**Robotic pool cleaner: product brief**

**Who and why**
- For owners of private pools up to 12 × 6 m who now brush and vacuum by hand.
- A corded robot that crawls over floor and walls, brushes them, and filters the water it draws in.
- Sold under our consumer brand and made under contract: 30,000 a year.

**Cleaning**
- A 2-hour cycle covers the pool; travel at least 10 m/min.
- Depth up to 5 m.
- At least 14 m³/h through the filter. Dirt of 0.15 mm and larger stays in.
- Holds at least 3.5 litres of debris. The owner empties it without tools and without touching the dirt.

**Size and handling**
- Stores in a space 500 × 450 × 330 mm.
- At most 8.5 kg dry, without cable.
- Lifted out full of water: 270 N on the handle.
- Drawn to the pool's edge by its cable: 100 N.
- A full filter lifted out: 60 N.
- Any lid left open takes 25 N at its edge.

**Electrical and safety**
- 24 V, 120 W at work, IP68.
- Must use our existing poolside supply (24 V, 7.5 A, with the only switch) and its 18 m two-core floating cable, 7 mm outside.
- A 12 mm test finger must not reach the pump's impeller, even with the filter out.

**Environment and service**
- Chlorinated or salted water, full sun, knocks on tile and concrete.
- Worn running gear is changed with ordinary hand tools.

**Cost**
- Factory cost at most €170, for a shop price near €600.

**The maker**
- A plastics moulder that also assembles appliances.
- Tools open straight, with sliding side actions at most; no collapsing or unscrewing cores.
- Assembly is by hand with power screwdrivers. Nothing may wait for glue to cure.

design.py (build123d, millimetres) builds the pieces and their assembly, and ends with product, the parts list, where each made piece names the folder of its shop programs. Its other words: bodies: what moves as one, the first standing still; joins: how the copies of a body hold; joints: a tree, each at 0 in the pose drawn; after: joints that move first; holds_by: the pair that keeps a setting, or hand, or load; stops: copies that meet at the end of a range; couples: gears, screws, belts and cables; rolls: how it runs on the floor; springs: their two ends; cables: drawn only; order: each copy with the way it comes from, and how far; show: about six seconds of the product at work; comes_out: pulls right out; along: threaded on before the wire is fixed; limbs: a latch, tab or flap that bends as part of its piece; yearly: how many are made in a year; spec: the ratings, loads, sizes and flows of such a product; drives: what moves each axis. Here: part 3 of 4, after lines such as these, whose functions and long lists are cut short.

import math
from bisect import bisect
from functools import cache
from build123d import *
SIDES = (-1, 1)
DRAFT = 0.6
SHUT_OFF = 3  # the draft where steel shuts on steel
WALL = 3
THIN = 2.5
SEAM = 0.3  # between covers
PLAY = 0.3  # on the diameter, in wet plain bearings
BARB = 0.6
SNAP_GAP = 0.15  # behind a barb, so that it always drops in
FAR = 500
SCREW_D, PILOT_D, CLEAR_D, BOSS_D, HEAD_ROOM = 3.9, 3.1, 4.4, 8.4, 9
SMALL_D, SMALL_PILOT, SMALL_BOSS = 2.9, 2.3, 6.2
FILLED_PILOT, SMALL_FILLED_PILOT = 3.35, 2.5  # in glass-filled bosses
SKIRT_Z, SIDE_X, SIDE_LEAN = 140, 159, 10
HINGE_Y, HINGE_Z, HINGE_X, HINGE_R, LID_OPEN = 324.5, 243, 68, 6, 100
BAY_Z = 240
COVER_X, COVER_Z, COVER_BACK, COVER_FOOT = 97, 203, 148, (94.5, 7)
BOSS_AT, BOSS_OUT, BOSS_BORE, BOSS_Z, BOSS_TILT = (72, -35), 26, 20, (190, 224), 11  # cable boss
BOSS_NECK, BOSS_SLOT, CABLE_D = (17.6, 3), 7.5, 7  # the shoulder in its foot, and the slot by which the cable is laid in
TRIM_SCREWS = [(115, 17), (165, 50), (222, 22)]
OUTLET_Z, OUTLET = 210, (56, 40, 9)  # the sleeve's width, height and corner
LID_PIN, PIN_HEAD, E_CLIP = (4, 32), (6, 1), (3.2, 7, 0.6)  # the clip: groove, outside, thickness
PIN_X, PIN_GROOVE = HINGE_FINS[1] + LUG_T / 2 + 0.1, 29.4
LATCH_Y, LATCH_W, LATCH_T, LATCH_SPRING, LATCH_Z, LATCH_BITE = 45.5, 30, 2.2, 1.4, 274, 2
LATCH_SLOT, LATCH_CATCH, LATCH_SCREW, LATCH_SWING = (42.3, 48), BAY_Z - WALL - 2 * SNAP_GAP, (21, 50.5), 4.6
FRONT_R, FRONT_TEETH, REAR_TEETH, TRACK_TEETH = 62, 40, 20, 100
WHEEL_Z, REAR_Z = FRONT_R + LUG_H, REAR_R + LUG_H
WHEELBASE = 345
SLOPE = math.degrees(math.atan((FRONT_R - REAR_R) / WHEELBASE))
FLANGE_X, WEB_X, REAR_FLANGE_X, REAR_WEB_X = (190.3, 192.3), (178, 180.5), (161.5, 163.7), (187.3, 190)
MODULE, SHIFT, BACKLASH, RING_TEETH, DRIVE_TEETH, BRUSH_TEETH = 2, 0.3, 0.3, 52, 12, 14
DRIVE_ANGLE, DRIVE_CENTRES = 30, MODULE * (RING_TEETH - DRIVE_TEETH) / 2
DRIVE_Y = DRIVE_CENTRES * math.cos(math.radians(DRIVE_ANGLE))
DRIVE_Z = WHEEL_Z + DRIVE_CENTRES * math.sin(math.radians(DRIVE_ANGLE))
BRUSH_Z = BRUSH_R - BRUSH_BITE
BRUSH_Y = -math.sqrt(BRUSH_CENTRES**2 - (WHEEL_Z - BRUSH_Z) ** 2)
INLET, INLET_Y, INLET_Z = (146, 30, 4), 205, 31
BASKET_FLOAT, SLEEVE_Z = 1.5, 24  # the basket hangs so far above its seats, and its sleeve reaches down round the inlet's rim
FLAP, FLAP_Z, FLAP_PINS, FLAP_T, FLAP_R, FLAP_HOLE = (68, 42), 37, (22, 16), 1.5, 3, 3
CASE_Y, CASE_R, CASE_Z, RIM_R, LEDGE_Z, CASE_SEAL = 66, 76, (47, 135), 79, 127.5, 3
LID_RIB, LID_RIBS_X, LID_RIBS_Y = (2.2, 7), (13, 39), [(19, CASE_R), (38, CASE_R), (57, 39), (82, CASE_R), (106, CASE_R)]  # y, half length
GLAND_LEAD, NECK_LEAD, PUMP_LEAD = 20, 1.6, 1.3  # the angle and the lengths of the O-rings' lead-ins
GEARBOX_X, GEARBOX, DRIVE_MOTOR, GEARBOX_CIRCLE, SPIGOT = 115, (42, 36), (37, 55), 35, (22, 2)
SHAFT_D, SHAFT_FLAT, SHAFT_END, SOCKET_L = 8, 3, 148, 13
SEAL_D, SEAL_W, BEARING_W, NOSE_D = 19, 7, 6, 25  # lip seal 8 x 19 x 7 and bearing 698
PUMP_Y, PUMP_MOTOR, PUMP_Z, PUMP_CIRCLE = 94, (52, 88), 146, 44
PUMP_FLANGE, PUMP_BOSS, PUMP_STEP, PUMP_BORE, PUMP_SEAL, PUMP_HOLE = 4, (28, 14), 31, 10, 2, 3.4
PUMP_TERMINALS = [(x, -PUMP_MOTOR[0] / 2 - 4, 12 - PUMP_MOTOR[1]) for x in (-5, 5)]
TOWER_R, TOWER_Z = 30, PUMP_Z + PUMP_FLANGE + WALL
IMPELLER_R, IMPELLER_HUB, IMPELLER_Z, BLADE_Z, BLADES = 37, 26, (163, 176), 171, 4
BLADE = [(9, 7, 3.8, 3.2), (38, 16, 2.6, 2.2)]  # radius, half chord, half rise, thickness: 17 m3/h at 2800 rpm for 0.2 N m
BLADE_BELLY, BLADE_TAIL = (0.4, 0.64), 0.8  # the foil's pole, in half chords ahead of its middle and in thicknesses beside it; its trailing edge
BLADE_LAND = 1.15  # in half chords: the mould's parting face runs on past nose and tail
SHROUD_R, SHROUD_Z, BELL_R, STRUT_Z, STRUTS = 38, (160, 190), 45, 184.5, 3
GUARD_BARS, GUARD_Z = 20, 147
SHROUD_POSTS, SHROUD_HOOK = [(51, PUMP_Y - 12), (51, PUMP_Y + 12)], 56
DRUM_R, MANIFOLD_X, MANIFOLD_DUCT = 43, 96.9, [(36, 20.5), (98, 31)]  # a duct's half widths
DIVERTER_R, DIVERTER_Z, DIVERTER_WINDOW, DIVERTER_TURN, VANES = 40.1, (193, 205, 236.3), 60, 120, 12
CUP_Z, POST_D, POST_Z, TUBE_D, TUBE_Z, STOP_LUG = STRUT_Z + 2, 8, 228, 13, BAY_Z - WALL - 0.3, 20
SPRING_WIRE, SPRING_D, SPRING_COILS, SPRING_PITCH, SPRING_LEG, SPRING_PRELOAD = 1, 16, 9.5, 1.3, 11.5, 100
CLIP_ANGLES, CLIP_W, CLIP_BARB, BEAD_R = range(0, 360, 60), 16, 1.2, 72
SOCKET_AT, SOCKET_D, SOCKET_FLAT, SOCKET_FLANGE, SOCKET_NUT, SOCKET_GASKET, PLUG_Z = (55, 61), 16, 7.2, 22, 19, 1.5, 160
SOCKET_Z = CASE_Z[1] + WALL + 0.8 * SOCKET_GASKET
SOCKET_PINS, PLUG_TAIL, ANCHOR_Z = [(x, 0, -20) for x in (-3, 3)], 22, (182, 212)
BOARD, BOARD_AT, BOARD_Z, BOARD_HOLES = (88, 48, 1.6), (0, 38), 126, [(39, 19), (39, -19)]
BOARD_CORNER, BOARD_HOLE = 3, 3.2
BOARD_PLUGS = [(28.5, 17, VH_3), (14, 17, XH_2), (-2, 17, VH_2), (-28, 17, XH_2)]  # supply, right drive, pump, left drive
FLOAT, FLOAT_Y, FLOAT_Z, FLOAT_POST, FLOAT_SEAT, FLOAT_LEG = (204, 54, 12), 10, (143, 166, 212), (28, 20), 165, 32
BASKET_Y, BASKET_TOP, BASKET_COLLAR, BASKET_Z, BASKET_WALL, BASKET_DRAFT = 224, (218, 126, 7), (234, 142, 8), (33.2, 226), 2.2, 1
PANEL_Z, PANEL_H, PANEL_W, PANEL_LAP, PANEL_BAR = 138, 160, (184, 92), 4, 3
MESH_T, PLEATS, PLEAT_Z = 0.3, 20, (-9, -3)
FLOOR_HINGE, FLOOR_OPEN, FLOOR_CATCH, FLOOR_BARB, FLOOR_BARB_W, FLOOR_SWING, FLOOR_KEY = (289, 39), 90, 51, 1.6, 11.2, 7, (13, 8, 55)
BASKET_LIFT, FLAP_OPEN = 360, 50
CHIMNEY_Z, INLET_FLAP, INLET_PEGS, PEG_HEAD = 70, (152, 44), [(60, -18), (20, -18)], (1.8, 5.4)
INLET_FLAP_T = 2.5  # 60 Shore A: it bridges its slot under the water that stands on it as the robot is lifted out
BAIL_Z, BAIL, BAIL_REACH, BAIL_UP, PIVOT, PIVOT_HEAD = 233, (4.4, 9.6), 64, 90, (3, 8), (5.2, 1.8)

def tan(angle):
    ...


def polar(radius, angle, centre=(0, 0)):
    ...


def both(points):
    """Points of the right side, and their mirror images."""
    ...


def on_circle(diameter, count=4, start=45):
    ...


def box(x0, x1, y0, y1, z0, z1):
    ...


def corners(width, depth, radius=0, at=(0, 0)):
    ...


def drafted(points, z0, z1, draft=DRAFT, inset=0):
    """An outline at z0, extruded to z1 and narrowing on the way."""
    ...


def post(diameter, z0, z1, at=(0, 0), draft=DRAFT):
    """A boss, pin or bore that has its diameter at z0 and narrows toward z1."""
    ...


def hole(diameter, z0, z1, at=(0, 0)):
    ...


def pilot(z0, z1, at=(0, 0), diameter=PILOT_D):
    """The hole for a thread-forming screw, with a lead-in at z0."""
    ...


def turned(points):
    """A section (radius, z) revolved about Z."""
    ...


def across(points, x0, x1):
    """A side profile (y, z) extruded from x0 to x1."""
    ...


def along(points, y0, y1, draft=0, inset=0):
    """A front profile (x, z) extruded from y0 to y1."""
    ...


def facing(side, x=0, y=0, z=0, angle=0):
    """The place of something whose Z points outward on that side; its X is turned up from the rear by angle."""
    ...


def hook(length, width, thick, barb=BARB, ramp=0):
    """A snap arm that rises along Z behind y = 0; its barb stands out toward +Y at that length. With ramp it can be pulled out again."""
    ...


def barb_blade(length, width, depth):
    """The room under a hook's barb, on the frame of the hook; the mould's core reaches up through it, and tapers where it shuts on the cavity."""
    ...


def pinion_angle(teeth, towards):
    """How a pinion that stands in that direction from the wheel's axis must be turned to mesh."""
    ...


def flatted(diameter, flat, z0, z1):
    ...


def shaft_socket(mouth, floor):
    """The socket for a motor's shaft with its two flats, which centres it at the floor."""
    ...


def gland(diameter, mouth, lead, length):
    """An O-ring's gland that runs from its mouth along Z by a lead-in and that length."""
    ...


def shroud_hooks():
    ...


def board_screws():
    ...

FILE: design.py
def lid_ribs():
    """The grid under the case's lid, and a collar under its tower, against 5 m of water."""
    rim, low = CASE_Z[1] + 0.5, CASE_Z[1] - LID_RIB[1]
    ribs = [drafted(corners(LID_RIB[0], 2 * CASE_R, at=(x, CASE_Y)), rim, low) for x, in both([(x,) for x in LID_RIBS_X])]
    ribs += [drafted(corners(2 * half, LID_RIB[0], at=(0, y)), rim, low) for y, half in LID_RIBS_Y]
    grid = post(2 * (TOWER_R - WALL + LID_RIB[0]), rim, low, (0, PUMP_Y)) + ribs
    return grid & hole(2 * (CASE_R - WALL - 2), low, rim, (0, CASE_Y))


def make_case_lid():
    """It carries the pump motor in a tower, the board under it, and the float and the impeller cover on posts."""
    rim, top, spigot = CASE_Z[1], CASE_Z[1] + WALL, CASE_R - WALL - 0.2
    pump, boss, ceiling = (0, PUMP_Y), PUMP_BOSS[0], TOWER_Z - WALL
    with BuildPart() as lid:
        with BuildSketch(Plane.XZ.offset(-CASE_Y)):
            Polygon(
                (0, rim), (spigot - 2.6, rim), (spigot - 2.5, rim - 7.5), (spigot - 0.7, rim - 7.5),
                (spigot - 0.07, rim - 6.5), (spigot, rim), (RIM_R, rim), (RIM_R, top), (0, top),
                align=None,
            )
        revolve(axis=Axis((0, CASE_Y, 0), (0, 0, 1)))
        add([Pos(0, CASE_Y) * Rot(0, 0, angle) * box(BEAD_R, RIM_R - 1, -CLIP_W / 2, CLIP_W / 2, top, top + CLIP_BARB) for angle in CLIP_ANGLES])
        add([post(2 * TOWER_R, top, TOWER_Z, pump), post(boss + 9, TOWER_Z, TOWER_Z + 2.4 + PUMP_LEAD, pump), lid_ribs()])
        add([
            post(2 * (TOWER_R - WALL), ceiling, rim - 10, pump, -DRAFT), hole(boss + 0.2, rim, TOWER_Z + 5, pump),
            Pos(*pump) * gland(boss + 1.6 * PUMP_SEAL, ceiling, PUMP_LEAD, 1.35 * PUMP_SEAL),
        ], mode=Mode.SUBTRACT)
        add([post(SMALL_BOSS, rim, BOARD_Z, at) for at in board_screws()])
        add([post(BOSS_D + 0.6, top, FLOAT_SEAT, at) for at in both([FLOAT_POST])])
        add([post(22, top, FLOAT_Z[0], at, 2) - post(18, FLOAT_Z[0], top, at, 2) for at in both([FLOAT_POST])])
        add([post(6, top, SHROUD_Z[0], at) + post(3.4, SHROUD_Z[0], SHROUD_Z[0] + 4, at, 2) for at in both(SHROUD_POSTS)])
        add([place * hook(length, 10, 2.2) for place, length in shroud_hooks()])
        holes = [pilot(BOARD_Z, rim + 0.5, at, SMALL_FILLED_PILOT) for at in board_screws()]
        holes += [pilot(FLOAT_SEAT, top, at, FILLED_PILOT) for at in both([FLOAT_POST])]
        holes += [hole(3.3, rim, TOWER_Z, (x, y + PUMP_Y)) for x, y in on_circle(PUMP_CIRCLE)]
        holes.append(Pos(*SOCKET_AT) * flatted(SOCKET_D + 0.2, SOCKET_FLAT + 0.1, rim, top))
        add(holes, mode=Mode.SUBTRACT)
    return lid.part


def make_case_clip():
    """X points out from the case's axis, Y is the height, Z the clip's width."""
    spine, top, tip = RIM_R + 0.05, CASE_Z[1] + WALL + CLIP_BARB, BEAD_R - SNAP_GAP
    barb = top - CLIP_BARB + 0.1
    profile = [
        (CASE_R + 0.3, LEDGE_Z - 0.6), (CASE_R + 0.9, LEDGE_Z), (spine, LEDGE_Z), (spine, top), (tip, top), (tip, barb), (tip - 1, barb), (tip - 4, top + 1),
        (tip - 4, top + 2), (spine + THIN, top + 2, 2), (spine + THIN, LEDGE_Z - THIN, 2), (CASE_R + 0.3, LEDGE_Z - THIN),
    ]
    with BuildPart() as clip:
        add([drafted(profile, 0, way * CLIP_W / 2) for way in SIDES])
    return clip.part


def make_pump_flange():
    """It holds the pump's shaft seal, and passes the motor's heat to the water."""
    (boss, high), seat = PUMP_BOSS, SEAL_D / 2
    with BuildPart() as flange:
        with BuildSketch(Plane.XZ):
            Polygon(
                (SPIGOT[0] / 2 + 0.05, 0), (PUMP_MOTOR[0] / 2, 0), (PUMP_MOTOR[0] / 2, PUMP_FLANGE),
                (PUMP_STEP / 2, PUMP_FLANGE), (PUMP_STEP / 2, PUMP_FLANGE + PUMP_LEAD), (boss / 2, PUMP_FLANGE + PUMP_LEAD), (boss / 2, high - 1),
                (boss / 2 - 0.5, high), (seat + 0.5, high), (seat, high - 0.5),
                (seat, high - SEAL_W), (PUMP_BORE / 2, high - SEAL_W), (PUMP_BORE / 2, SPIGOT[1] + 0.5), (SPIGOT[0] / 2 + 0.05, SPIGOT[1] + 0.5), align=None,
            )
        revolve(axis=Axis.Z)
        with PolarLocations(PUMP_CIRCLE / 2, 4, 45):
            Hole(PUMP_HOLE / 2)
    return flange.part


def blade(floor=None):
    """An impeller blade: a foil with its round nose toward +Y and a tapered tail. With floor, all that lies between its middle and that height, widening on the way."""
    sections = []
    for x, chord, rise, thick in BLADE:
        middle, half, tail, belly = Vector(x, 0, BLADE_Z), Vector(0, chord, -rise), BLADE_TAIL / 2, BLADE_BELLY[1] * thick
        if floor is None:
            poles = [(1, 0), (1, belly), (BLADE_BELLY[0], belly), (-1, tail)]
            faces = [Edge.make_bezier(*(middle + half * run + Vector(0, 0, way * out) for run, out in poles)) for way in SIDES]
            sections.append(Wire([*faces, Edge.make_line(*(face @ 1 for face in faces))]))
        else:
            ends = {way: middle + half * way * BLADE_LAND for way in SIDES}
            feet = [Vector(x, end.Y + way * abs(floor - end.Z) * tan(SHUT_OFF + 2), floor) for way, end in ends.items()]
            sections.append(Wire.make_polygon([*ends.values(), *feet[::-1]]))
    return Solid.make_loft(sections, True)


def make_impeller():
    low, seat = IMPELLER_Z
    with BuildPart() as impeller:
        with PolarLocations(0, BLADES):
            add(blade() & hole(2 * IMPELLER_R, low - 5, seat + WALL))
        add([post(IMPELLER_HUB, BLADE_Z, z, draft=1) for z in (low - 1, seat + WALL)])
        add(post(IMPELLER_HUB - 4.4, low - 1, seat, draft=1) - post(SHAFT_D + 5.4, seat, low - 1, draft=1), mode=Mode.SUBTRACT)
        add([shaft_socket(low - 1, seat), hole(CLEAR_D, low, seat + WALL)], mode=Mode.SUBTRACT)
    return impeller.part


def sector(start, stop, z0, z1, draft=0):
    """A wedge about Z between two angles."""
    return drafted([(0, 0), *(polar(100, start + (stop - start) * k / 4) for k in range(5))], z0, z1, draft)


def spring_tips():
    """The tips of the spring's lower and upper leg."""
    low = CUP_Z + SPRING_WIRE / 2 + 0.05
    return [(SPRING_D / 2, -SPRING_LEG, low), (-SPRING_D / 2, -SPRING_LEG, low + SPRING_COILS * SPRING_PITCH)]


def leg_slot(x, z0, z1):
    """The slot in a hub's wall for a leg of the spring; it narrows toward z1."""
    return drafted(corners(SPRING_WIRE + 0.1, SPRING_LEG - 4, at=(x, -4 - SPRING_LEG / 2)), z1, z0, -DRAFT)


def make_impeller_cover():
    """The ring round the impeller, with two ears and with finger bars under its bell mouth. Three struts carry the diverter's post and its stop."""
    (low, top), stop = SHROUD_Z, DIVERTER_Z[0] - 0.3
    with BuildPart() as cover:
        add(turned([
            (BELL_R - 2.5, low), (BELL_R, low), (BELL_R, low + THIN), (SHROUD_R + 2.5, low + 4.5, 4),
            (SHROUD_R + 2.2, top), (SHROUD_R + 0.1, top), (SHROUD_R, STRUT_Z), (SHROUD_R + 0.3, low + 2.5, 4),
        ]))
        with BuildSketch(Plane.XY.offset(low)):
            RectangleRounded(2 * (SHROUD_HOOK + 5), 34, 5)
            Circle(BELL_R - 1, mode=Mode.SUBTRACT)
            with Locations(*both([(x, y - PUMP_Y) for x, y in SHROUD_POSTS])):
                Circle(1.8, mode=Mode.SUBTRACT)
            with Locations(*both([(SHROUD_HOOK - 2, 0)])):
                Rectangle(4.05, 10.4, mode=Mode.SUBTRACT)
        extrude(amount=THIN)
        with PolarLocations(BELL_R - 1.25, GUARD_BARS, 180 / GUARD_BARS):
            add(drafted(corners(2.2, 2.6), low + 0.5, GUARD_Z))
        add(post(IMPELLER_HUB, STRUT_Z, stop, draft=1) - post(IMPELLER_HUB - 4, stop, CUP_Z, draft=1))
        add([sector(0, DIVERTER_TURN + STOP_LUG, top, stop), leg_slot(SPRING_D / 2, stop, CUP_Z)], mode=Mode.SUBTRACT)
        with PolarLocations((SHROUD_R + IMPELLER_HUB / 2) / 2, STRUTS):
            add(drafted(corners(SHROUD_R - IMPELLER_HUB / 2 + 2, 2.4), STRUT_Z, top, 1))
        add(post(POST_D, CUP_Z, POST_Z))
        chamfer(cover.edges().group_by(Axis.Z)[-1], 0.6)
        add(post(POST_D - 3.6, STRUT_Z, POST_Z), mode=Mode.SUBTRACT)
    return cover.part


def diverter_slot():
    return leg_slot(-SPRING_D / 2, DIVERTER_Z[0], DIVERTER_Z[1] - THIN)


def diverter_windows():
    _, sill, top = DIVERTER_Z
    return [sector(angle - DIVERTER_WINDOW / 2, angle + DIVERTER_WINDOW / 2, top, sill, SHUT_OFF) - hole(IMPELLER_HUB, sill, top) for angle in (0, DIVERTER_TURN)]


def make_diverter():
    """A sleeve valve that the impeller's swirl turns against a spring. It opens the right outlet up to 57% of the pump's speed, the left one at 72%, and shuts both from 84%."""
    (low, sill, top), hub, r = DIVERTER_Z, IMPELLER_HUB / 2, DIVERTER_R
    with BuildPart() as diverter:
        add(post(2 * r, low, top, draft=-DRAFT) - post(2 * (r - 2), low, top, draft=-DRAFT))
        add(diverter_windows(), mode=Mode.SUBTRACT)
        add(post(2 * hub, low, sill, draft=SHUT_OFF) - post(2 * hub - 4, low, sill - 2, draft=SHUT_OFF))
        with PolarLocations((r + hub - 2) / 2, VANES, STOP_LUG / 2):
            add(drafted(corners(r - hub, 1.8), low, sill))
        add([post(TUBE_D, sill - 2, CUP_Z), post(TUBE_D, sill - 2, TUBE_Z)])
        add((hole(2 * hub, low, SHROUD_Z[1] + 0.3) - hole(2 * hub - 4, low, CUP_Z)) & sector(0, STOP_LUG, CUP_Z, low))
        add([post(POST_D + PLAY, CUP_Z, BAY_Z), diverter_slot()], mode=Mode.SUBTRACT)
    return diverter.part


def make_diverter_spring():
    """Wound right-hand; it holds the diverter with 0.035 N m at one stop and 0.076 at the other."""
    (_, _, low), (_, _, top) = spring_tips()
    with BuildPart() as spring:
        with BuildSketch(Plane.XY.offset(low - SPRING_WIRE / 2 - 0.02)):
            Circle((SPRING_D + SPRING_WIRE) / 2 + 0.02)
            Circle((SPRING_D - SPRING_WIRE) / 2 - 0.02, mode=Mode.SUBTRACT)
        extrude(amount=top - low + SPRING_WIRE + 0.04)
        with BuildSketch(Plane.XZ):
            with Locations(*[(x, z) for x, _, z in spring_tips()]):
                Circle(SPRING_WIRE / 2)
        extrude(amount=SPRING_LEG)
    return spring.part


def manifold_body(inset=0):
    top, floor = BAY_Z - WALL + bool(inset), SHROUD_Z[1] + inset
    ducts = drafted([(i * x, j * y) for i, j in ((1, 1), (-1, 1), (-1, -1), (1, -1)) for x, y in MANIFOLD_DUCT[:: -i * j]], top, floor, DRAFT, inset)
    return post(2 * (DRUM_R - inset), top, floor) + (ducts & drafted(corners(2 * MANIFOLD_X, FAR), top, floor, DRAFT * bool(inset), inset))


def manifold_window(side, reach=100):
    return facing(side, z=OUTLET_Z + 1) * drafted(corners(OUTLET[0] - 4, OUTLET[1] - 6, OUTLET[2] - 2), 90, reach, 0)


def make_manifold():
    """A trough under the cover: a drum round the diverter, and a duct to each side outlet."""
    seat = SHROUD_Z[1]
    with BuildPart() as manifold:
        add([manifold_body(), post(2 * SHROUD_R + 8.6, seat, seat - 6, draft=1) - post(2 * SHROUD_R + 4.4, seat, seat - 6, draft=-DRAFT)])
        add([manifold_body(2), hole(2 * SHROUD_R, seat, seat + 2), *map(manifold_window, SIDES)], mode=Mode.SUBTRACT)
    return manifold.part


def make_float():
    """Closed-cell foam, high up on two legs. With brushes and handle flooded it leaves the robot about 0.4 kg heavy in water, and keeps it upright."""
    foot, low, top = FLOAT_Z
    with BuildPart() as block:
        add(drafted(corners(*FLOAT, (0, FLOAT_Y)), low, top, 2))
        fillet(block.edges().group_by(Axis.Z)[-1], 4)
        add([post(FLOAT_LEG, low, foot, at, 2) for at in both([FLOAT_POST])])
        add([post(BOSS_D + 0.6, foot, FLOAT_SEAT, at) + post(18, FLOAT_SEAT, top, at, -1) for at in both([FLOAT_POST])], mode=Mode.SUBTRACT)
    return block.part


def make_board():
    with BuildPart() as board:
        with BuildSketch():
            RectangleRounded(*BOARD[:2], BOARD_CORNER)
            with Locations(*both(BOARD_HOLES)):
                Circle(BOARD_HOLE / 2, mode=Mode.SUBTRACT)
            for x, y, (poles, pitch, drill, _) in BOARD_PLUGS:
                with Locations((-x, y)), GridLocations(pitch, 0, poles, 1):
                    Circle(drill / 2, mode=Mode.SUBTRACT)
        extrude(amount=BOARD[2])
    return board.part


def basket_half(z):
    """Half the basket's width and depth at that height."""
    less = (BASKET_Z[1] - z) * tan(BASKET_DRAFT)
    return BASKET_TOP[0] / 2 - less, BASKET_TOP[1] / 2 - less


def basket_body(inset=0):
    low, ledge = BASKET_Z
    plan = corners(*BASKET_TOP, (0, BASKET_Y))
    collar = drafted(corners(*BASKET_COLLAR, (0, BASKET_Y)), BAY_Z - SEAM + bool(inset), ledge + inset, BASKET_DRAFT, inset)
    return drafted(plan, ledge, low - bool(inset), BASKET_DRAFT, inset) + collar + drafted(plan, ledge, ledge + WALL, -BASKET_DRAFT, inset)


def panel_places():
    """Front, rear, left and right: the middle of each window on the inside of the basket; Z points out."""
    half_x, half_y = basket_half(PANEL_Z)
    ways = ((0, half_y), (180, half_y), (-90, half_x), (90, half_x))
    return [Pos(0, BASKET_Y, PANEL_Z) * Rot(0, 0, angle) * Pos(0, BASKET_WALL - half, 0) * Rot(90 + BASKET_DRAFT, 0, 0) for angle, half in ways]


def basket_windows(reach=6):
    return [place * Rot(-BASKET_DRAFT, 0, 0) * drafted(corners(PANEL_W[k // 2], PANEL_H, 4), -3, reach, 0) for k, place in enumerate(panel_places())]


def floor_catch(reach=2):
    """The window in which the floor's latch catches."""
    front = BASKET_Y - basket_half(FLOOR_CATCH)[1]
    return box(-8, 8, front - reach, front + 4, FLOOR_CATCH, FLOOR_CATCH + 5.5)


def floor_lug_x():
    return basket_half(FLOOR_HINGE[1])[0] - 2.5


def make_basket():
    """The frame for four filter panels, open at both ends. It hangs and seals by the step under its collar."""
    y, z = FLOOR_HINGE
    with BuildPart() as basket:
        add(basket_body())
        reach = z - BASKET_Z[0]
        lug = [(y - 14, z - reach + 0.5), (y + reach, z - reach + 0.5, reach - 0.6), (y + reach, z + 7), (y - 14, z + 7)]
        add([across(lug, side * (floor_lug_x() - 5), side * floor_lug_x()) for side in SIDES])
        add([basket_body(BASKET_WALL), *basket_windows(), floor_catch()], mode=Mode.SUBTRACT)
        add([facing(side, y=y, z=z) * hole(PIVOT[0] - 0.1, floor_lug_x() - 6, 120) for side in SIDES], mode=Mode.SUBTRACT)
        add([facing(side, y=BASKET_Y, z=BAIL_Z) * hole(PIVOT[0] + PLAY, 112, 120) for side in SIDES], mode=Mode.SUBTRACT)
    return basket.part


def floor_latch_y():
    return BASKET_Y - basket_half(FLOOR_CATCH + 7)[1] - 0.1


def floor_barb_room():
    return Pos(0, floor_latch_y(), INLET_Z) * barb_blade(FLOOR_CATCH + SNAP_GAP - INLET_Z, FLOOR_BARB_W, FLOOR_BARB)


def chimney_plan():
    return corners(INLET_FLAP[0] + 8, INLET_FLAP[1] + 6, 6, (0, INLET_Y - 3))


def inlet_pegs():
    return [(x, INLET_Y - 3 + y) for x, y in both(INLET_PEGS)]


def peg_windows():
    """The slots in the chimney's deck through which the mould forms the pegs' heads."""
    return [drafted(corners(PEG_HEAD[0], PEG_HEAD[1] + 2, at=at), CHIMNEY_Z + INLET_FLAP_T, CHIMNEY_Z - 2, -DRAFT) for at in inlet_pegs()]


def make_basket_floor():
    """The hinged floor, with the inlet's sleeve and chimney, four T-headed pegs for its flap, and a latch that a thumb on its key frees."""
    half_x, half_y = basket_half(BASKET_Z[0])
    (y, z), top, front = FLOOR_HINGE, BASKET_Z[0], floor_latch_y()
    plate = corners(2 * half_x, 2 * half_y, 4, (0, BASKET_Y))
    chimney, head, (key, reach, key_z) = chimney_plan(), CHIMNEY_Z + INLET_FLAP_T, FLOOR_KEY
    with BuildPart() as floor:
        add(drafted(plate, INLET_Z, top, 0))
        add(drafted(plate, top, top + 2, 15, BASKET_WALL + 0.4) - drafted(plate, top, top + 2, 0, BASKET_WALL + 2.2))
        add([drafted(chimney, top, CHIMNEY_Z, 1), box(-9, 9, front - 2.4, front + 3, INLET_Z, top)])
        add([drafted(chimney, INLET_Z, CHIMNEY_Z - 2, 1, 2), drafted(corners(*INLET, (0, INLET_Y)), CHIMNEY_Z - 2, CHIMNEY_Z, 0)], mode=Mode.SUBTRACT)
        add(drafted(chimney, INLET_Z, SLEEVE_Z, 1, -2.9) - drafted(chimney, INLET_Z, SLEEVE_Z, -2, -0.7))
        add(peg_windows(), mode=Mode.SUBTRACT)
        add([hole(FLAP_HOLE, CHIMNEY_Z - 2, head + 1.2, at) + drafted(corners(*PEG_HEAD, at=at), head, head + 1.2, 15) for at in inlet_pegs()])
        beside_barb = [box(side * FLOOR_BARB_W / 2, side * FAR, 0, FAR, 0, FAR) for side in SIDES]
        add(Pos(0, front, top) * (hook(FLOOR_CATCH - top + SNAP_GAP, 14, 1.8, FLOOR_BARB) - beside_barb))
        add(box(-key / 2, key / 2, front - reach, front - 0.5, key_z, key_z + 2))
        add(floor_barb_room(), mode=Mode.SUBTRACT)
        for side in SIDES:
            inner = floor_lug_x() + SEAM
            lug = [(y - 8, INLET_Z), (y + 4.5, INLET_Z), (y + 4, z + 4, 3.8), (y - 4, z + 4, 3.8), (y - 4.2, top), (y - 8, top)]
            add(across(lug, side * inner, side * (inner + 4)))
            add(box(side * (inner - 6), side * (inner + 1), y - 8, y + 5, INLET_Z, top))
            add(facing(side, y=y, z=z) * hole(PIVOT[0] + PLAY, inner, inner + 4), mode=Mode.SUBTRACT)
    return floor.part


def make_inlet_flap():
    with BuildPart() as flap:
        with BuildSketch():
            RectangleRounded(INLET_FLAP[0], INLET_FLAP[1] + 2, FLAP_R)
            with Locations(*both(INLET_PEGS)):
                Circle(FLAP_HOLE / 2, mode=Mode.SUBTRACT)
        extrude(amount=INLET_FLAP_T)
    return flap.part


def bail_x():
    return BASKET_COLLAR[0] / 2 - BASKET_WALL - 0.6


def bail_groove():
    return corners(2 * bail_x() - 4.4, 9.6, 4, (0, 4 - BAIL_REACH))


def make_bail():
    """The basket's handle, a channel that lies in the collar; its pivot is the X axis, and its heel a stop."""
    (width, high), half = BAIL, bail_x()
    low, heel = BASKET_Z[1] + BASKET_WALL - BAIL_Z, BAIL_Z - BASKET_Z[1] - BASKET_WALL - 0.05
    plan = [
        (half, heel), (half, -BAIL_REACH - 3, 6.2), (-half, -BAIL_REACH - 3, 6.2), (-half, heel), (width - half, heel),
        (width - half, 11 - BAIL_REACH, 2), (half - width, 11 - BAIL_REACH, 2), (half - width, heel),
    ]
    with BuildPart() as bail:
        add(drafted(plan, low, low + high))
        add(drafted(bail_groove(), low, low + high - 2.2), mode=Mode.SUBTRACT)
        add(facing(1) * hole(PIVOT[0] - 0.1, -half, half), mode=Mode.SUBTRACT)
        add(box(-half, half, 0, 8, low, 0) - facing(1) * hole(-2 * low, -half, half), mode=Mode.SUBTRACT)
    return bail.part


def panel_hooks():
    return [Rot(0, 0, angle) * Pos(0, PANEL_H / 2 - 0.15, -THIN) for angle in (0, 180)]


def panel_cells(width, columns, z, draft):
    """The openings between a panel's bars, from the back of its flange to z."""
    cell = ((width - 8 + PANEL_BAR) / columns, (PANEL_H - 12 + PANEL_BAR) / 2)
    return [
        drafted(corners(cell[0] - PANEL_BAR, cell[1] - PANEL_BAR, 2, tuple(place.position)[:2]), -THIN, z, draft)
        for place in GridLocations(*cell, columns, 2).local_locations
    ]


def panel_frame(width, columns):
    """A panel's flange, border and bars, with a snap tab at top and bottom."""
    with BuildPart() as frame:
        with BuildSketch():
            RectangleRounded(width + 2 * PANEL_LAP, PANEL_H + 2 * PANEL_LAP, 4)
        extrude(amount=-THIN)
        with BuildSketch():
            RectangleRounded(width - 0.4, PANEL_H - 0.4, 4)
        extrude(amount=1.5)
        add(panel_cells(width, columns, 1.5, -3), mode=Mode.SUBTRACT)
        add([place * box(-7, 7, -3, 6, 0, 5) - place * box(-7, 7, -3, -1.4, 0, 1.2) for place in panel_hooks()], mode=Mode.SUBTRACT)
        add([place * hook(THIN + BASKET_WALL + SNAP_GAP, 11, 1.5) for place in panel_hooks()])
    return frame.part


def make_mesh():
    with BuildPart() as mesh:
        add(box(-PANEL_W[0] / 2, PANEL_W[0] / 2, THIN - PANEL_H / 2, PANEL_H / 2 - THIN, -THIN, MESH_T - THIN))
    return mesh.part


def pleat_line(lift=0):
    """The pleats' zigzag, with a flat selvedge at each side; a fold lies under each of the panel's bars."""
    edge, top = PANEL_W[1] / 2 - 2, PLEAT_Z[1] + lift
    return [(-edge, top), *(((edge - 2.5) * (k / PLEATS - 1), PLEAT_Z[1 - k % 2] + lift) for k in range(2 * PLEATS + 1)), (edge, top)]


def make_pleats():
    with BuildPart() as pleats:
        add(along(pleat_line(MESH_T) + pleat_line(-MESH_T)[::-1], 4.5 - PANEL_H / 2, PANEL_H / 2 - 4.5))
    return pleats.part


def make_wide_panel():
    with BuildPart() as panel:
        add(panel_frame(PANEL_W[0], 4))
        add(make_mesh(), mode=Mode.SUBTRACT)
    return panel.part


def under_pleats():
    line = pleat_line()
    return along(line + [(line[-1][0], -30), (line[0][0], -30)], -PANEL_H / 2, PANEL_H / 2)


def make_narrow_panel():
    width, back = PANEL_W[1], PLEAT_Z[0] - 1.2
    with BuildPart() as panel:
        add(panel_frame(width, 3))
        add(drafted(corners(width + 1, PANEL_H - 6.2, 2), -THIN, back) - panel_cells(width, 3, back, 2))
        add([drafted(corners(width - 7.6, PANEL_H - 11.6, 2), -THIN, back, -1) & under_pleats(), make_pleats()], mode=Mode.SUBTRACT)
    return panel.part


def pan_screw(diameter, length, head, high, point):
    """A cross-recessed pan head screw; its head bears on z = 0."""
    with BuildPart() as screw:
        with BuildSketch(Plane.XZ):
            Polygon(
                (0, -length), (point[0] / 2, -length), (diameter / 2, point[1] - length), (diameter / 2, 0),
                (head / 2, 0), (head / 2, 0.5 * high), (0.32 * head, high), (0, high), align=None,
            )
        revolve(axis=Axis.Z)
        with BuildSketch(Plane.XY.offset(high)):
            Rectangle(0.55 * head, 0.12 * head)
            Rectangle(0.12 * head, 0.55 * head)
        extrude(amount=-0.5 * high, mode=Mode.SUBTRACT)
    return screw.part


def tapping_screw(diameter, length):
    return pan_screw(diameter, length, 1.9 * diameter, 0.83 * diameter, (0.2 * diameter, 0.8 * diameter))


def ring(bore, outside, length):
    with BuildPart() as part:
        with BuildSketch():
            Circle(outside / 2)
            Circle(bore / 2, mode=Mode.SUBTRACT)
        extrude(amount=length)
    return part.part


def o_ring(bore, cord):
    with BuildPart() as part:
        Torus((bore + cord) / 2, cord / 2)
    return part.part


def dowel(diameter, length):
    with BuildPart() as pin:
        Cylinder(diameter / 2, length, align=(Align.CENTER, Align.CENTER, Align.MIN))
        chamfer(pin.edges().filter_by(GeomType.CIRCLE), diameter / 10)
    return pin.part


def headed_pin(diameter, length, head, high):
    """Its head bears on z = 0."""
    with BuildPart() as pin:
        add([Pos(0, 0, -length) * dowel(diameter, length + 1), hole(head, 0, high)])
        chamfer(pin.edges().group_by(Axis.Z)[-1], high / 2)
    return pin.part


def make_lid_pin():
    groove, _, thick = E_CLIP
    with BuildPart() as pin:
        add(headed_pin(*LID_PIN, *PIN_HEAD))
        add(Pos(0, 0, -PIN_GROOVE - thick - 0.05) * ring(groove, PIN_HEAD[0], thick + 0.05), mode=Mode.SUBTRACT)
    return pin.part


def make_e_clip():
    groove, outside, thick = E_CLIP
    with BuildPart() as clip:
        with BuildSketch():
            Circle(outside / 2)
            Circle(groove / 2, mode=Mode.SUBTRACT)
            Polygon((0, 0), (1.35, 0.85), (2.2, outside / 2), (-2.2, outside / 2), (-1.35, 0.85), align=None, mode=Mode.SUBTRACT)
        extrude(amount=thick)
    return clip.part


def make_shaft_seal():
    with BuildPart() as seal:
        r, outer = SHAFT_D / 2, SEAL_D / 2
        add(turned([
            (r + 1, 0), (outer, 0), (outer, SEAL_W), (outer - 1.5, SEAL_W), (outer - 1.5, 1.8), (r + 2, 1.8),
            (r + 2, SEAL_W - 1), (r + 0.6, SEAL_W - 1), (r - 0.1, SEAL_W - 2), (r + 0.7, 2.5), (r - 0.1, 0.8),
        ]))
    return seal.part


def motor_terminals(radius):
    return [(0, way * radius) for way in SIDES]

def make_gearmotor():
    """Its mounting face is z = 0."""
    (box_d, box_l), (can_d, can_l) = GEARBOX, DRIVE_MOTOR
    end = -box_l - can_l
    with BuildPart() as motor:
        add(turned([
            (0, end - 3), (6, end - 3), (6, end), (can_d / 2, end, 1.5), (can_d / 2, -box_l),
            (box_d / 2, -box_l), (box_d / 2, 0), (SPIGOT[0] / 2, 0), (SPIGOT[0] / 2, SPIGOT[1]),
            (0, SPIGOT[1]),
        ]))
        add([drafted(corners(3, 0.8, at=at), end, end - 5, 0) for at in motor_terminals(12)])
        add([hole(SHAFT_D + 0.05, -12, SPIGOT[1]), *(hole(3, -11, 0, at) for at in on_circle(GEARBOX_CIRCLE))], mode=Mode.SUBTRACT)
    return motor.part


def motor_shaft(start, end):
    with BuildPart() as shaft:
        add([hole(SHAFT_D, start, end - SOCKET_L - 1), hole(SHAFT_D, start, end) & box(-SHAFT_FLAT, SHAFT_FLAT, -FAR, FAR, -FAR, FAR)])
        add(hole(4, end - 12, end), mode=Mode.SUBTRACT)
    return shaft.part


def make_pump_motor():
    """Its mounting face is z = 0."""
    r, length = PUMP_MOTOR[0] / 2, PUMP_MOTOR[1]
    with BuildPart() as motor:
        add(turned([(0, -length - 4), (9, -length - 4), (9, -length), (r, -length, 2), (r, 0), (SPIGOT[0] / 2, 0), (SPIGOT[0] / 2, SPIGOT[1]), (0, SPIGOT[1])]))
        add([box(x - 0.4, x + 0.4, y, y + 6, z - 2.4, z + 2.4) for x, y, z in PUMP_TERMINALS])
        add([hole(SHAFT_D + 0.05, 4 - length, SPIGOT[1]), *(hole(3, -8, 0, at) for at in on_circle(PUMP_CIRCLE))], mode=Mode.SUBTRACT)
    return motor.part


def make_socket():
    """Its flange bears on z = 0, and a flat keeps it from turning."""
    with BuildPart() as socket:
        add([flatted(SOCKET_D, SOCKET_FLAT, -15, 0), hole(SOCKET_D, 0, 12), hole(SOCKET_FLANGE, 0, 2.5), *(hole(2, z, -15, (x, y)) for x, y, z in SOCKET_PINS)])
        add(flatted(11, 4.5, 3, 12), mode=Mode.SUBTRACT)
    return socket.part


def make_socket_nut():
    with BuildPart() as nut:
        with BuildSketch():
            RegularPolygon(SOCKET_NUT / 2, 6, major_radius=False)
            Circle(SOCKET_D / 2, mode=Mode.SUBTRACT)
        extrude(amount=-5)
    return nut.part


def make_plug():
    """An elbow plug with a keyed nose and a retaining nut, on the socket's origin."""
    high = PLUG_Z - SOCKET_Z
    with BuildPart() as plug:
        add([hole(SOCKET_FLANGE, 2.5, 14), hole(15, 14, high + 7), Plane.YZ * post(13, 0, PLUG_TAIL, (0, high), 3)])
        add(hole(SOCKET_D, 2.5, 12) - flatted(10.9, 4.45, 3.2, 12), mode=Mode.SUBTRACT)
    return plug.part


def make_anchor():
    """The strain relief that is moulded onto the floating cable. Its flange takes the pull under the boss, and a bead keeps it there."""
    (neck, length), low, (tail, top), r = BOSS_NECK, BOSS_Z[0], ANCHOR_Z, CABLE_D / 2
    bead = low + length + SNAP_GAP
    with BuildPart() as anchor:
        add(turned([
            (0, tail), (r + 2, tail), (r + 3.5, low - 4), (BOSS_OUT / 2 - 0.75, low - 4), (BOSS_OUT / 2 - 0.75, low), (neck / 2 - 0.05, low),
            (neck / 2 - 0.05, bead), (neck / 2 + BARB, bead), (neck / 2 + BARB, bead + 1), (r + 3, bead + 8), (r + 1, top), (0, top),
        ]))
    return anchor.part


def board_plug(poles, pitch, drill, body):
    width, depth, high = body
    with BuildPart() as plug:
        add([drafted(corners(width, depth - 2), 0, high, 0), drafted(corners(4, 2, at=(0, depth / 2 - 1)), 0, high - 3, 0)])
        with BuildSketch(), GridLocations(pitch, 0, poles, 1):
            Rectangle(0.65 * drill, 0.65 * drill)
        extrude(amount=-3.5)
    return plug.part


def make_desiccant():
    with BuildPart() as bag:
        Box(22, 40, 10, align=(Align.CENTER, Align.CENTER, Align.MIN))
        fillet(bag.edges(), 3)
    return bag.part


UP, DOWN, FRONT, REAR = [0, 0, 1], [0, 0, -1], [0, -1, 0], [0, 1, 0]
NAMES = {-1: "left", 1: "right"}
WHITE, DARK, GREY, BLACK, IVORY = "#f3f3f1 plastic", "#33373d plastic", "#4a4c52 plastic", "#1f2022 plastic", "#ebe8dc plastic"
LID_TOP = CASE_Z[1] + WALL
DRIVE_TURN = pinion_angle(DRIVE_TEETH, DRIVE_ANGLE)
BRUSH_TURN = pinion_angle(BRUSH_TEETH, math.degrees(math.atan2(BRUSH_Z - WHEEL_Z, BRUSH_Y))) + 5 * 360 / BRUSH_TEETH
RUN = 300
RUN_TURN = math.degrees(RUN / FRONT_R) * RING_TEETH / DRIVE_TEETH
SPRING_TIPS = [[x, y + PUMP_Y, z] for x, y, z in spring_tips()]
BRUSH_AXES = [(BRUSH_Y, BRUSH_Z, BRUSH_TURN), (WHEELBASE, REAR_Z, -SLOPE)]


def made(folder, material, finish):
    return {"folder": folder, "material": material, "finish": finish}


def bought(name, material, finish, grams, threads=(), **more):
    return {"bought": name, "material": material, "finish": finish, "grams": grams, **({"threads": list(threads)} if threads else {}), **more}


def stainless(name):
    return {"bought": name, "material": "stainless steel 316", "finish": "stainless steel"}


def thread(male, diameter, pitch, z0, z1, at=(0, 0)):
    return {"male": male, "d": diameter, "pitch": pitch, "from": [*at, z0], "to": [*at, z1]}


def copies(name, *numbers):
    return [f"{name}-{number}" for number in numbers]


def put(names, way=None, travel=30, **more):
    return {"put": [names] if isinstance(names, str) else names, **({"from": list(way), "travel": travel} if way else {}), **more}


def each_side(name, count=1, travel=40, first=0, tilt=0, inward=False):
    """Steps that bring the left copies from the left and the right ones from the right."""
    out, up = polar(-1 if inward else 1, tilt)
    return [put(copies(name, *range(first + k * count + 1, first + (k + 1) * count + 1)), [side * out, 0, up], travel) for k, side in enumerate(SIDES)]


def drive_group(n, side):
    out, inward = [side, 0, 0], [-side, 0, 0]
    return {"group": f"{NAMES[side]} drive", "steps": [
        put(f"Neck-{n}"),
        put([f"Bearing outer ring-{n}", f"Bearing inner ring-{n}"], inward, 50),
        put([f"Gearmotor-{n}", f"Gearmotor shaft-{n}"], inward, 75),  # against a hollow anvil on the inner ring, through the seal's empty seat
        put(copies("Sealing screw", *range(4 * n - 3, 4 * n + 1)), out, 35),
        put(f"Shaft seal-{n}", out, 25),  # over a sleeve that covers the shaft's flats
        put(f"Neck seal-{n}", inward, 70),
    ]}


def brush_steps(n):
    return [put(f"Brush core-{n}"), put(f"Brush mat-{n}", in_place="opened"), *each_side("Brush plug", first=2 * n - 2, travel=20)]


def panel_group(name, medium, n, place):
    return {"group": f"{name.lower()} {n}", "steps": [put(f"{medium}-{n}"), put(f"{name}-{n}", (place * Pos(0, 0, 1)).position - place.position, 15)]}


def panel_step(name, n, place):
    return put(f"@{name.lower()} {n}", path=[list((place * Pos(0, 0, -16)).position - place.position), [0, 0, 200]])


def wire(finish, *way):
    return {"d": 1.8, "finish": finish, "through": [["frame", list(point), list(direction)] for point, direction in way]}


def plug_pin(plug, pole):
    x, y, (poles, pitch, _, (_, _, high)) = BOARD_PLUGS[plug]
    return (BOARD_AT[0] + x + pole * (poles - 1) * pitch / 2, BOARD_AT[1] + y, BOARD_Z - BOARD[2] - high), DOWN


def leads():
    """Two wires from each of the board's plugs; those of the gearmotors have a loop, so that the lid can be lifted off."""
    terminal_x, runs = GEARBOX_X - GEARBOX[1] - DRIVE_MOTOR[1] - 5, []
    for pole, (x, _, z), (pump_x, pump_y, pump_z), (_, tab) in zip(SIDES, SOCKET_PINS, PUMP_TERMINALS, motor_terminals(12)):
        finish = "red rubber" if pole > 0 else "black rubber"
        runs.append(wire(finish, plug_pin(0, pole), ((42, 60 - 2 * pole, 97 + pole), (1, 0, 0)), ((SOCKET_AT[0] - x, SOCKET_AT[1], SOCKET_Z + z), UP)))
        runs.append(wire(finish, plug_pin(2, pole), ((pump_x, 55, 82), DOWN), ((pump_x, PUMP_Y + pump_y, PUMP_Z + pump_z), REAR)))
        for plug, side in ((1, 1), (3, -1)):
            x, y = side * (42 + 2 * pole), DRIVE_Y + tab
            slack = [((x, 80, 94), REAR), ((x, 96, 80), DOWN), ((x, 80, 66), FRONT), ((side * 20, 52 + 2 * pole, 61), (-side, -0.6, 0)), ((side * 7, y, 75), UP)]
            runs.append(wire(finish, plug_pin(plug, pole * side), *slack, ((side * terminal_x, y, DRIVE_Z), (side, 0, 0))))
    return runs


def hinge(name, at, axis=(1, 0, 0), on="frame", **more):
    return {"name": name, "type": "hinge", "on": on, "moves": name, "at": list(at), "axis": list(axis), **more}


GEARMOTOR = "geared DC motor, brushed, 24 V 15 W, 42 mm, 30:1, 130 rpm, 0.9 N m"
PUMP = "brushed motor 24 V 70 W, 52 mm, 2800 rpm, on ball bearings, with thermal cut-out, shaft hard-chromed at the seal"
HEADERS = ["Board supply plug-1", "Board plug-1", *copies("Board drive plug", 1, 2)]
PANELS = [("Wide panel", "Mesh", 1), ("Wide panel", "Mesh", 2), ("Narrow panel", "Pleated mesh", 1), ("Narrow panel", "Pleated mesh", 2)]

product = {
    "name": "Robotic pool cleaner",
    "yearly": 30000,
    "pieces": {
        "Chassis": made("chassis", "ABS", GREY),
        "Shell": made("shell", "ASA", WHITE),
        "Intermediate cover": made("cover", "ASA", WHITE),
        "Handle grip": made("handle_grip", "ASA", WHITE),
        "Handle cap": made("handle_cap", "ASA", WHITE),
        "Window": made("window", "PC", "#2b2a30 plastic"),
        "Lens": made("lens", "PC", "clear"),
        "Left trim": made("left_trim", "ASA", DARK),
        "Right trim": made("right_trim", "ASA", DARK),
        "Outlet grille": made("grille", "ASA", BLACK),
        "Lid": made("lid", "ASA", GREY),
        "Lid liner": made("liner", "PP", WHITE),
        "Lid latch": made("latch", "acetal (POM)", DARK),
        "Suction skirt": made("skirt", "TPE", BLACK),
        "Drain flap": made("drain_flap", "rubber EPDM", "black rubber"),
        "Bypass cover": made("bypass_cover", "PP", GREY),
        "Left mount": made("left_mount", "acetal (POM)", GREY),
        "Right mount": made("right_mount", "acetal (POM)", GREY),
        "Rear mount": made("rear_mount", "acetal (POM)", GREY),
        "Track": made("track", "TPU", "#c9cbc9 plastic"),
        "Front wheel": made("front_wheel", "acetal (POM)", GREY),
        "Hub insert": made("hub_insert", "acetal (POM)", DARK),
        "Rear wheel": made("rear_wheel", "acetal (POM)", GREY),
        "Idle hub": made("idle_hub", "acetal (POM)", DARK),
        "Drive hub": made("drive_hub", "acetal (POM)", DARK),
        "Side cover": made("side_cover", "ASA", DARK),
        "Drive pinion": made("drive_pinion", "acetal (POM)", IVORY),
        "Drive bush": made("drive_bush", "HDPE", IVORY),
        "Brush pinion": made("brush_pinion", "acetal (POM)", IVORY),
        "Brush core": made("brush_core", "PVC", WHITE),
        "Brush plug": made("brush_plug", "acetal (POM)", "#35444c plastic"),
        "Brush mat": made("brush_mat", "TPE", "#c4c6c6 plastic"),
        "Motor case": made("motor_case", "PP-GF30", BLACK),
        "Case lid": made("case_lid", "PP-GF30", BLACK),
        "Case clip": made("case_clip", "acetal (POM)", WHITE),
        "Neck": made("neck", "PP-GF30", BLACK),
        "Pump flange": made("pump_flange", "phosphor bronze", "phosphor bronze"),
        "Impeller": made("impeller", "PP-GF30", BLACK),
        "Impeller cover": made("impeller_cover", "PP", BLACK),
        "Diverter": made("diverter", "acetal (POM)", BLACK),
        "Diverter spring": made("diverter_spring", "stainless spring steel 301", "stainless steel"),
        "Manifold": made("manifold", "PP", BLACK),
        "Float": made("float", "foam", "#55585c plastic"),
        "Control board": made("board", "FR4", "green plastic"),
        "Basket": made("basket", "PP", WHITE),
        "Basket floor": made("basket_floor", "PP", WHITE),
        "Basket handle": made("bail", "PP", WHITE),
        "Inlet flap": made("inlet_flap", "rubber EPDM", "black rubber"),
        "Wide panel": made("wide_panel", "PP", BLACK),
        "Narrow panel": made("narrow_panel", "PP", BLACK),
        "Mesh": bought("woven polyester filter mesh, 100 micron", "fabric", "#d9dadb plastic", 3),
        "Pleated mesh": bought("pleated polyester filter mesh, 50 micron", "fabric", "#efede6 plastic", 5),
        "Gearmotor": bought(GEARMOTOR, "steel", "zinc steel", 430, [thread(False, 3, 0.5, 0, -11, at) for at in on_circle(GEARBOX_CIRCLE)]),
        "Gearmotor shaft": bought(GEARMOTOR, "stainless steel 316", "stainless steel", 20, [thread(False, 4, 0.7, SHAFT_END, SHAFT_END - 12)]),
        "Pump motor": bought(PUMP, "steel", "zinc steel", 720, [thread(False, 3, 0.5, 0, -8, at) for at in on_circle(PUMP_CIRCLE)]),
        "Pump rotor": bought(PUMP, "stainless steel 316", "stainless steel", 45, [thread(False, 4, 0.7, IMPELLER_Z[1], IMPELLER_Z[1] - 12)]),
        "Bearing outer ring": {"bought": "BEARING 698"},
        "Bearing inner ring": {"bought": "BEARING 698"},
        "Shaft seal": bought("twin-lip rotary shaft seal 8 x 19 x 7, pressure type for 1 bar at 3000 rpm, stainless spring", "rubber NBR", "black rubber", 3),
        "Case seal": {"bought": "ORING 145x3", "material": "rubber EPDM"},
        "Neck seal": {"bought": "ORING 48x2.5", "material": "rubber EPDM"},
        "Flange seal": {"bought": "ORING 28x2", "material": "rubber EPDM"},
        "Supply socket": bought(
            "2-pole panel socket, M16, IP68, 30 V 10 A", "PA6", BLACK, 12, [thread(True, SOCKET_D, 1.5, 0, -15), thread(True, SOCKET_D, 1.5, 2.5, 12)],
        ),
        "Socket gasket": bought("flat sealing washer 16 x 22 x 1.5", "rubber EPDM", "black rubber", 0.3),
        "Socket nut": bought("lock nut M16 x 1.5, 19 across flats, polyamide", "PA6", BLACK, 2, [thread(False, SOCKET_D, 1.5, 0, -5)]),
        "Supply plug": bought("2-pole keyed elbow plug with retaining nut, IP68, 30 V 10 A", "PA6", BLACK, 18, [thread(False, SOCKET_D, 1.5, 2.5, 12)]),
        "Cable anchor": bought("strain relief, moulded onto the 2-core floating cable, 30 V 10 A", "TPU", BLACK, 8),
        "Board plug": bought("JST VH 2-pole header with keyed plug, 10 A", "PA6", IVORY, 1.5),
        "Board supply plug": bought("JST VH 3-pole header with keyed plug, 10 A", "PA6", IVORY, 2),
        "Board drive plug": bought("JST XH 2-pole header with keyed plug, 3 A", "PA6", IVORY, 0.6),
        "Desiccant": bought("silica gel bag 10 g", "fabric", "#c9a46a plastic", 10),
        "Sealing screw": bought(
            "pan head sealing screw M3 x 12, A4, with O-ring under its head",
            "stainless steel 316", "stainless steel", 1, [thread(True, 3, 0.5, 0, -12)],
        ),
        "Float washer": bought("large washer DIN 9021 M5, A4", "stainless steel 316", "stainless steel", 1.4),
        "Shaft screw": stainless("ISO7045 M4x12"),  # ordered with a locking patch, since the shafts reverse
        "Lid pin": bought("clevis pin 4 x 32, grooved for an E-clip, A4", "stainless steel 316", "stainless steel", 3.3),
        "Lid pin clip": stainless("DIN6799 3.2"),
        "Basket pin": bought("grooved pin ISO 8741 3 x 8, A4", "stainless steel 316", "stainless steel", 0.4),
        "Handle pin": bought("round head grooved pin ISO 8746 3 x 8, A4", "stainless steel 316", "stainless steel", 0.7),
        **{f"{name} screw": stainless("TAPPING 3.9x13") for name in ("Trim", "Bypass", "Cover", "Neck", "Float", "Liner")},
        **{f"{name} screw": stainless("TAPPING 3.9x16") for name in ("Shell", "Mount", "Leg", "Handle", "Wheel")},
        "Brush screw": stainless("TAPPING 3.9x25"),
        **{f"{name} screw": stainless("TAPPING 2.9x9.5") for name in ("Latch", "Board", "Rear mount")},
    },
    "bodies": {
        "frame": ["Chassis-1"],
        **{
            f"{NAMES[side]} pinion": [f"{name}-{n}" for name in ("Gearmotor shaft", "Bearing inner ring", "Drive pinion", "Shaft screw")]
            for n, side in enumerate(SIDES, 1)
        },
        "left wheel": ["Front wheel-1"],
        "right wheel": ["Front wheel-2"],
        "front brush": ["Brush core-1", "Brush mat-1", *copies("Brush plug", 1, 2), "Brush pinion-1", "Brush screw-1"],
        "left rear wheel": ["Rear wheel-1"],
        "rear brush": ["Brush core-2", "Brush mat-2", *copies("Brush plug", 3, 4), "Rear wheel-2", "Idle hub-1", "Drive hub-1", *copies("Brush screw", 2, 3)],
        "impeller": ["Pump rotor-1", "Impeller-1", "Shaft screw-3"],
        "diverter": ["Diverter-1"],
        "lid": ["Lid-1", "Lid liner-1", "Lid latch-1", *copies("Liner screw", 1, 2, 3, 4), *copies("Latch screw", 1, 2)],
        "basket": ["Basket-1", *(f"{name}-{n}" for panel, medium, n in PANELS for name in (panel, medium)), *copies("Basket pin", 1, 2)],
        "basket floor": ["Basket floor-1", "Inlet flap-1"],
        "basket handle": ["Basket handle-1", *copies("Handle pin", 1, 2)],
    },
    "joins": [
        ["Handle cap-1", "Handle grip-1", "weld"],
        *([name, "Shell-1", "snap"] for name in ("Window-1", "Lens-1", *copies("Outlet grille", 1, 2))),
        *([name, "Chassis-1", "snap"] for name in ("Suction skirt-1", *copies("Side cover", 1, 2))),
        ["Cable anchor-1", "Shell-1", "snap"],
        # pushed in by hand: the tube's keys turn them, and the mounts hold them endwise
        *([f"Brush plug-{k}", f"Brush core-{(k + 1) // 2}", "press"] for k in (1, 2, 3, 4)),
        *([f"Brush mat-{n}", f"Brush core-{n}", "press"] for n in (1, 2)),  # stretched round the tube as its tabs are buttoned
        *([f"{name}-{n}", f"Neck-{n}", "press"] for name in ("Bearing outer ring", "Shaft seal") for n in (1, 2)),
        *([f"Bearing inner ring-{n}", f"Gearmotor shaft-{n}", "press"] for n in (1, 2)),
        ["Shaft seal-3", "Pump flange-1", "press"],
        *([f"Case clip-{k}", "Case lid-1", "snap"] for k in range(1, len(CLIP_ANGLES) + 1)),
        ["Impeller cover-1", "Case lid-1", "snap"],
        ["Desiccant-1", "Motor case-1", "rests"],
        *([name, "Control board-1", "solder"] for name in HEADERS),
        *([f"Lid pin clip-{n}", f"Lid pin-{n}", "snap"] for n in (1, 2)),
        *([f"Basket pin-{n}", "Basket-1", "press"] for n in (1, 2)),
        *([f"Handle pin-{n}", "Basket handle-1", "press"] for n in (1, 2)),
        *([f"{panel}-{n}", f"{medium}-{n}", "overmould"] for panel, medium, n in PANELS),
        *([f"{panel}-{n}", "Basket-1", "snap"] for panel, _, n in PANELS),
        ["Inlet flap-1", "Basket floor-1", "snap"],
    ],
    "joints": [
        *(hinge(f"{NAMES[side]} pinion", (side * SHAFT_END, DRIVE_Y, DRIVE_Z)) for side in SIDES),
        *(hinge(f"{NAMES[side]} wheel", (side * WEB_X[0], 0, WHEEL_Z)) for side in SIDES),
        hinge("front brush", (0, BRUSH_Y, BRUSH_Z)),
        hinge("left rear wheel", (-WEB_X[0], WHEELBASE, REAR_Z)),
        hinge("rear brush", (0, WHEELBASE, REAR_Z)),
        hinge("impeller", (0, PUMP_Y, PUMP_Z), UP),
        hinge("diverter", (0, PUMP_Y, DIVERTER_Z[1]), UP, range=[0, DIVERTER_TURN], holds_by="load"),
        hinge("lid", (0, HINGE_Y, HINGE_Z), (-1, 0, 0), range=[0, LID_OPEN], after={"lid latch": LATCH_SWING}, holds_by=["Lid latch-1", "Intermediate cover-1"]),
        {
            "name": "basket", "type": "slide", "on": "frame", "moves": "basket", "at": [0, BASKET_Y, BAY_Z], "axis": UP,
            "range": [0, BASKET_LIFT], "after": {"lid latch": LATCH_SWING, "lid": LID_OPEN}, "comes_out": True, "holds_by": "hand",
        },
        hinge("basket handle", (0, BASKET_Y, BAIL_Z), (-1, 0, 0), "basket", range=[0, BAIL_UP], after={"lid latch": LATCH_SWING, "lid": LID_OPEN}, holds_by="hand"),
        hinge(
            "basket floor", (0, *FLOOR_HINGE), on="basket", range=[0, FLOOR_OPEN],
            after={"lid latch": LATCH_SWING, "lid": LID_OPEN, "basket": BASKET_LIFT, "floor latch": FLOOR_SWING},
            holds_by=["Basket floor-1", "Basket-1"],
        ),
    ],
    "limbs": [
        {
            "name": "lid latch", "of": "Lid latch-1", "box": [[-35, 20, 225], [35, 52, LATCH_Z - 4]],
            "at": [0, LATCH_Y + LATCH_SPRING / 2, LATCH_Z - 3], "axis": [-1, 0, 0], "range": [0, LATCH_SWING],
        },
        {
            "name": "floor latch", "of": "Basket floor-1", "box": [[-10, 150, 35], [10, floor_latch_y() + 2, 60]],
            "at": [0, floor_latch_y() - 1, BASKET_Z[0] + 1], "axis": [1, 0, 0], "range": [0, FLOOR_SWING],
        },
        {
            "name": "inlet flap", "of": "Inlet flap-1", "box": [[-80, -12, -1], [80, 25, 3]],
            "at": [0, INLET_Y - 15, CHIMNEY_Z + INLET_FLAP_T / 2], "axis": [1, 0, 0], "range": [0, FLAP_OPEN],
        },
    ],
    "springs": [{"copy": "Diverter spring-1", "from": ["frame", SPRING_TIPS[0]], "to": ["diverter", SPRING_TIPS[1]]}],
    "stops": [
        *({"joint": "diverter", "at": at, "between": ["Diverter-1", "Impeller cover-1"]} for at in (0, DIVERTER_TURN)),
        {"joint": "lid", "at": 0, "between": ["Lid liner-1", "Intermediate cover-1"]},
        {"joint": "lid", "at": LID_OPEN, "between": ["Lid-1", "Shell-1"]},
        {"joint": "basket", "at": 0, "between": ["Basket-1", "Shell-1"]},
        *({"joint": "basket handle", "at": at, "between": ["Basket handle-1", "Basket-1"]} for at in (0, BAIL_UP)),
        *({"joint": "basket floor", "at": at, "between": ["Basket floor-1", "Basket-1"]} for at in (0, FLOOR_OPEN)),
    ],
    "couples": [
        *(
            {
                "follows": f"{NAMES[side]} wheel", "drive": f"{NAMES[side]} pinion",
                "ratio": DRIVE_TEETH / RING_TEETH, "between": [f"Front wheel-{n}", f"Drive pinion-{n}"],
            }
            for n, side in enumerate(SIDES, 1)
        ),
        {"follows": "front brush", "drive": "left wheel", "ratio": RING_TEETH / BRUSH_TEETH, "between": ["Brush pinion-1", "Front wheel-1"]},
        {"follows": "left rear wheel", "drive": "left wheel", "between": ["Rear wheel-1", "Front wheel-1"], "belt": "Track-1"},
        {"follows": "rear brush", "drive": "right wheel", "between": ["Rear wheel-2", "Front wheel-2"], "belt": "Track-2"},
    ],
    "drives": [
        *(
            {"joint": f"{NAMES[side]} pinion", "by": [f"Gearmotor-{n}", f"Gearmotor shaft-{n}"], "rated": 0.9, "peak": 2.5, "speed": 780}
            for n, side in enumerate(SIDES, 1)
        ),
        {"joint": "impeller", "by": ["Pump motor-1", "Pump rotor-1"], "rated": 0.22, "peak": 0.6, "speed": 16800},
    ],
    "rolls": {"along": FRONT, "wheels": []},
    # Supply: 24 V 7.5 A from the shore supply, whose button is the only switch, by the 18 m floating cable (both left out).
    #   That cable runs unbroken through its anchor in the boss to the keyed plug on the motor unit, and so to J1.
    # 24 V for the tracks, fuse F1 of 3.5 A: H-bridges U3 and U4 (J2, J4) drive the gearmotors, 0.8 A each, and chop at 1.5 A.
    # 24 V for the pump, fuse F2 of 4 A: Q1 (J3) switches it, 3 A at work; amplifier U9 reads its shunt, D3 holds the peaks, and comparator U7 chops it at 4.5 A.
    #   So the motors never reach the stall torques that are listed as their peaks.
    # 5 V from U1 and 3.3 V from U6, 20 mA: microcontroller U2, which reads accelerometer U5 and the three motors' shunts, all on the board.
    "cables": [
        {
            "d": CABLE_D, "finish": "#1f7fc4 plastic",  # with a loop in the nose, so that the shell can be lifted off while it is plugged in
            "through": [["frame", list(point), list(way)] for point, way in (
                ((SOCKET_AT[0] + PLUG_TAIL, SOCKET_AT[1], PLUG_Z), (1, 0, 0)), ((122, 18, 155), FRONT), ((78, -24, 150), (-1, 0, 0)), ((46, -26, 150), (-1, 0, 0)),
                ((20, -30, 124), DOWN), ((46, -34, 98), (1, 0, 0)), ((*BOSS_AT, 124), UP), ((*BOSS_AT, ANCHOR_Z[0]), UP),
            )],
        },
        *leads(),
    ],
    "order": [
        *(drive_group(n, side) for n, side in enumerate(SIDES, 1)),
        {"group": "board", "steps": [put("Control board-1"), put(HEADERS, DOWN, 10)]},
        {"group": "pump", "steps": [put(["Pump motor-1", "Pump rotor-1"]), put("Pump flange-1", UP, 35), put("Shaft seal-3", UP), put("Flange seal-1", UP)]},
        {"group": "case", "steps": [
            put("Motor case-1"), put("Desiccant-1", UP, 90), put("@left drive", [-1, 0, 0], 75), put("@right drive", [1, 0, 0], 75),
            *each_side("Neck screw", 2, 70),
        ]},
        # the motor unit, built on its lid
        put("Case lid-1"), put("@pump", DOWN, 60), put(copies("Sealing screw", 9, 10, 11, 12), UP),
        put("Socket gasket-1", UP), put("Supply socket-1", UP), put("Socket nut-1", DOWN), put("@board", DOWN), put(copies("Board screw", 1, 2, 3, 4), DOWN),
        put("Case seal-1", DOWN, 90), put("@case", DOWN, 90),
        *(put(f"Case clip-{k}", [*polar(1, angle), 0], 15) for k, angle in enumerate(CLIP_ANGLES, 1)),
        put("Impeller-1", UP), put("Shaft screw-3", UP),
        # the chassis round it
        {"group": "chassis", "steps": [
            put("Chassis-1"), put("Suction skirt-1", DOWN), *each_side("Drain flap"), *each_side("Bypass cover"), *each_side("Bypass screw", 2),
        ]},
        # the bushes centre the unit in the side walls, and lift it off its feet, before its rear legs are screwed down
        put("@chassis", DOWN, 130), *each_side("Drive bush", travel=60), *each_side("Drive pinion", travel=60), *each_side("Shaft screw", travel=60),
        put(copies("Leg screw", 1, 2), DOWN),
        put("Float-1", UP, 50), put(copies("Float washer", 1, 2), UP, 50), put(copies("Float screw", 1, 2), UP, 60),
        {"group": "front brush", "steps": [*brush_steps(1), put("Left mount-1", [-1, 0, 0]), put("Right mount-1", [1, 0, 0])]},
        put("@front brush", DOWN, 80), put(copies("Mount screw", 1, 2), DOWN, 80), put("Brush pinion-1", [-1, 0, 0], 55), put("Brush screw-1", [-1, 0, 0], 70),
        {"group": "rear brush", "steps": brush_steps(2)},
        put("@rear brush", REAR, 70), *each_side("Rear mount", travel=55), *each_side("Rear mount screw", 3),
        {"group": "handle", "steps": [put("Handle grip-1"), put("Handle cap-1", UP, 80)]},
        {"group": "shell", "steps": [
            put("Shell-1"), put("Lens-1", FRONT), put("Window-1", FRONT), put("Cable anchor-1", DOWN, 45),
            put("Left trim-1", [-polar(1, SIDE_LEAN)[0], 0, polar(1, SIDE_LEAN)[1]]), put("Right trim-1", [polar(1, SIDE_LEAN)[0], 0, polar(1, SIDE_LEAN)[1]]),
            *each_side("Trim screw", len(TRIM_SCREWS), 20, tilt=SIDE_LEAN, inward=True), put("@handle", UP, 80), put(copies("Handle screw", 1, 2, 3, 4), DOWN),
        ]},
        put("Supply plug-1", UP, 40), put("@shell", UP, 120), put(copies("Shell screw", 1, 2, 3, 4), DOWN, 140), *each_side("Outlet grille", travel=70),
        *each_side("Rear wheel", travel=50), *each_side("Track", travel=50), put("Idle hub-1", [-1, 0, 0], 65),
        put("Drive hub-1", [1, 0, 0], 65), *each_side("Brush screw", travel=80, first=1),
        *each_side("Front wheel", travel=50), *each_side("Hub insert", travel=50), *each_side("Wheel screw"), *each_side("Side cover", travel=55),
        put("Impeller cover-1", UP, 130), put("Manifold-1", UP, 110), put("Diverter spring-1", UP, 110), put("Diverter-1", UP, 110),
        put("Intermediate cover-1", path=[[0, 6, 7], [0, 84, 47], [0, 0, 50]], turn={"at": [0, -50, COVER_Z], "axis": [1, 0, 0], "angle": 1}),
        put(copies("Cover screw", 1, 2), UP),
        *(panel_group(*panel, place) for panel, place in zip(PANELS, panel_places())),
        {"group": "basket floor", "steps": [put("Basket floor-1"), put("Inlet flap-1", UP, 10)]},
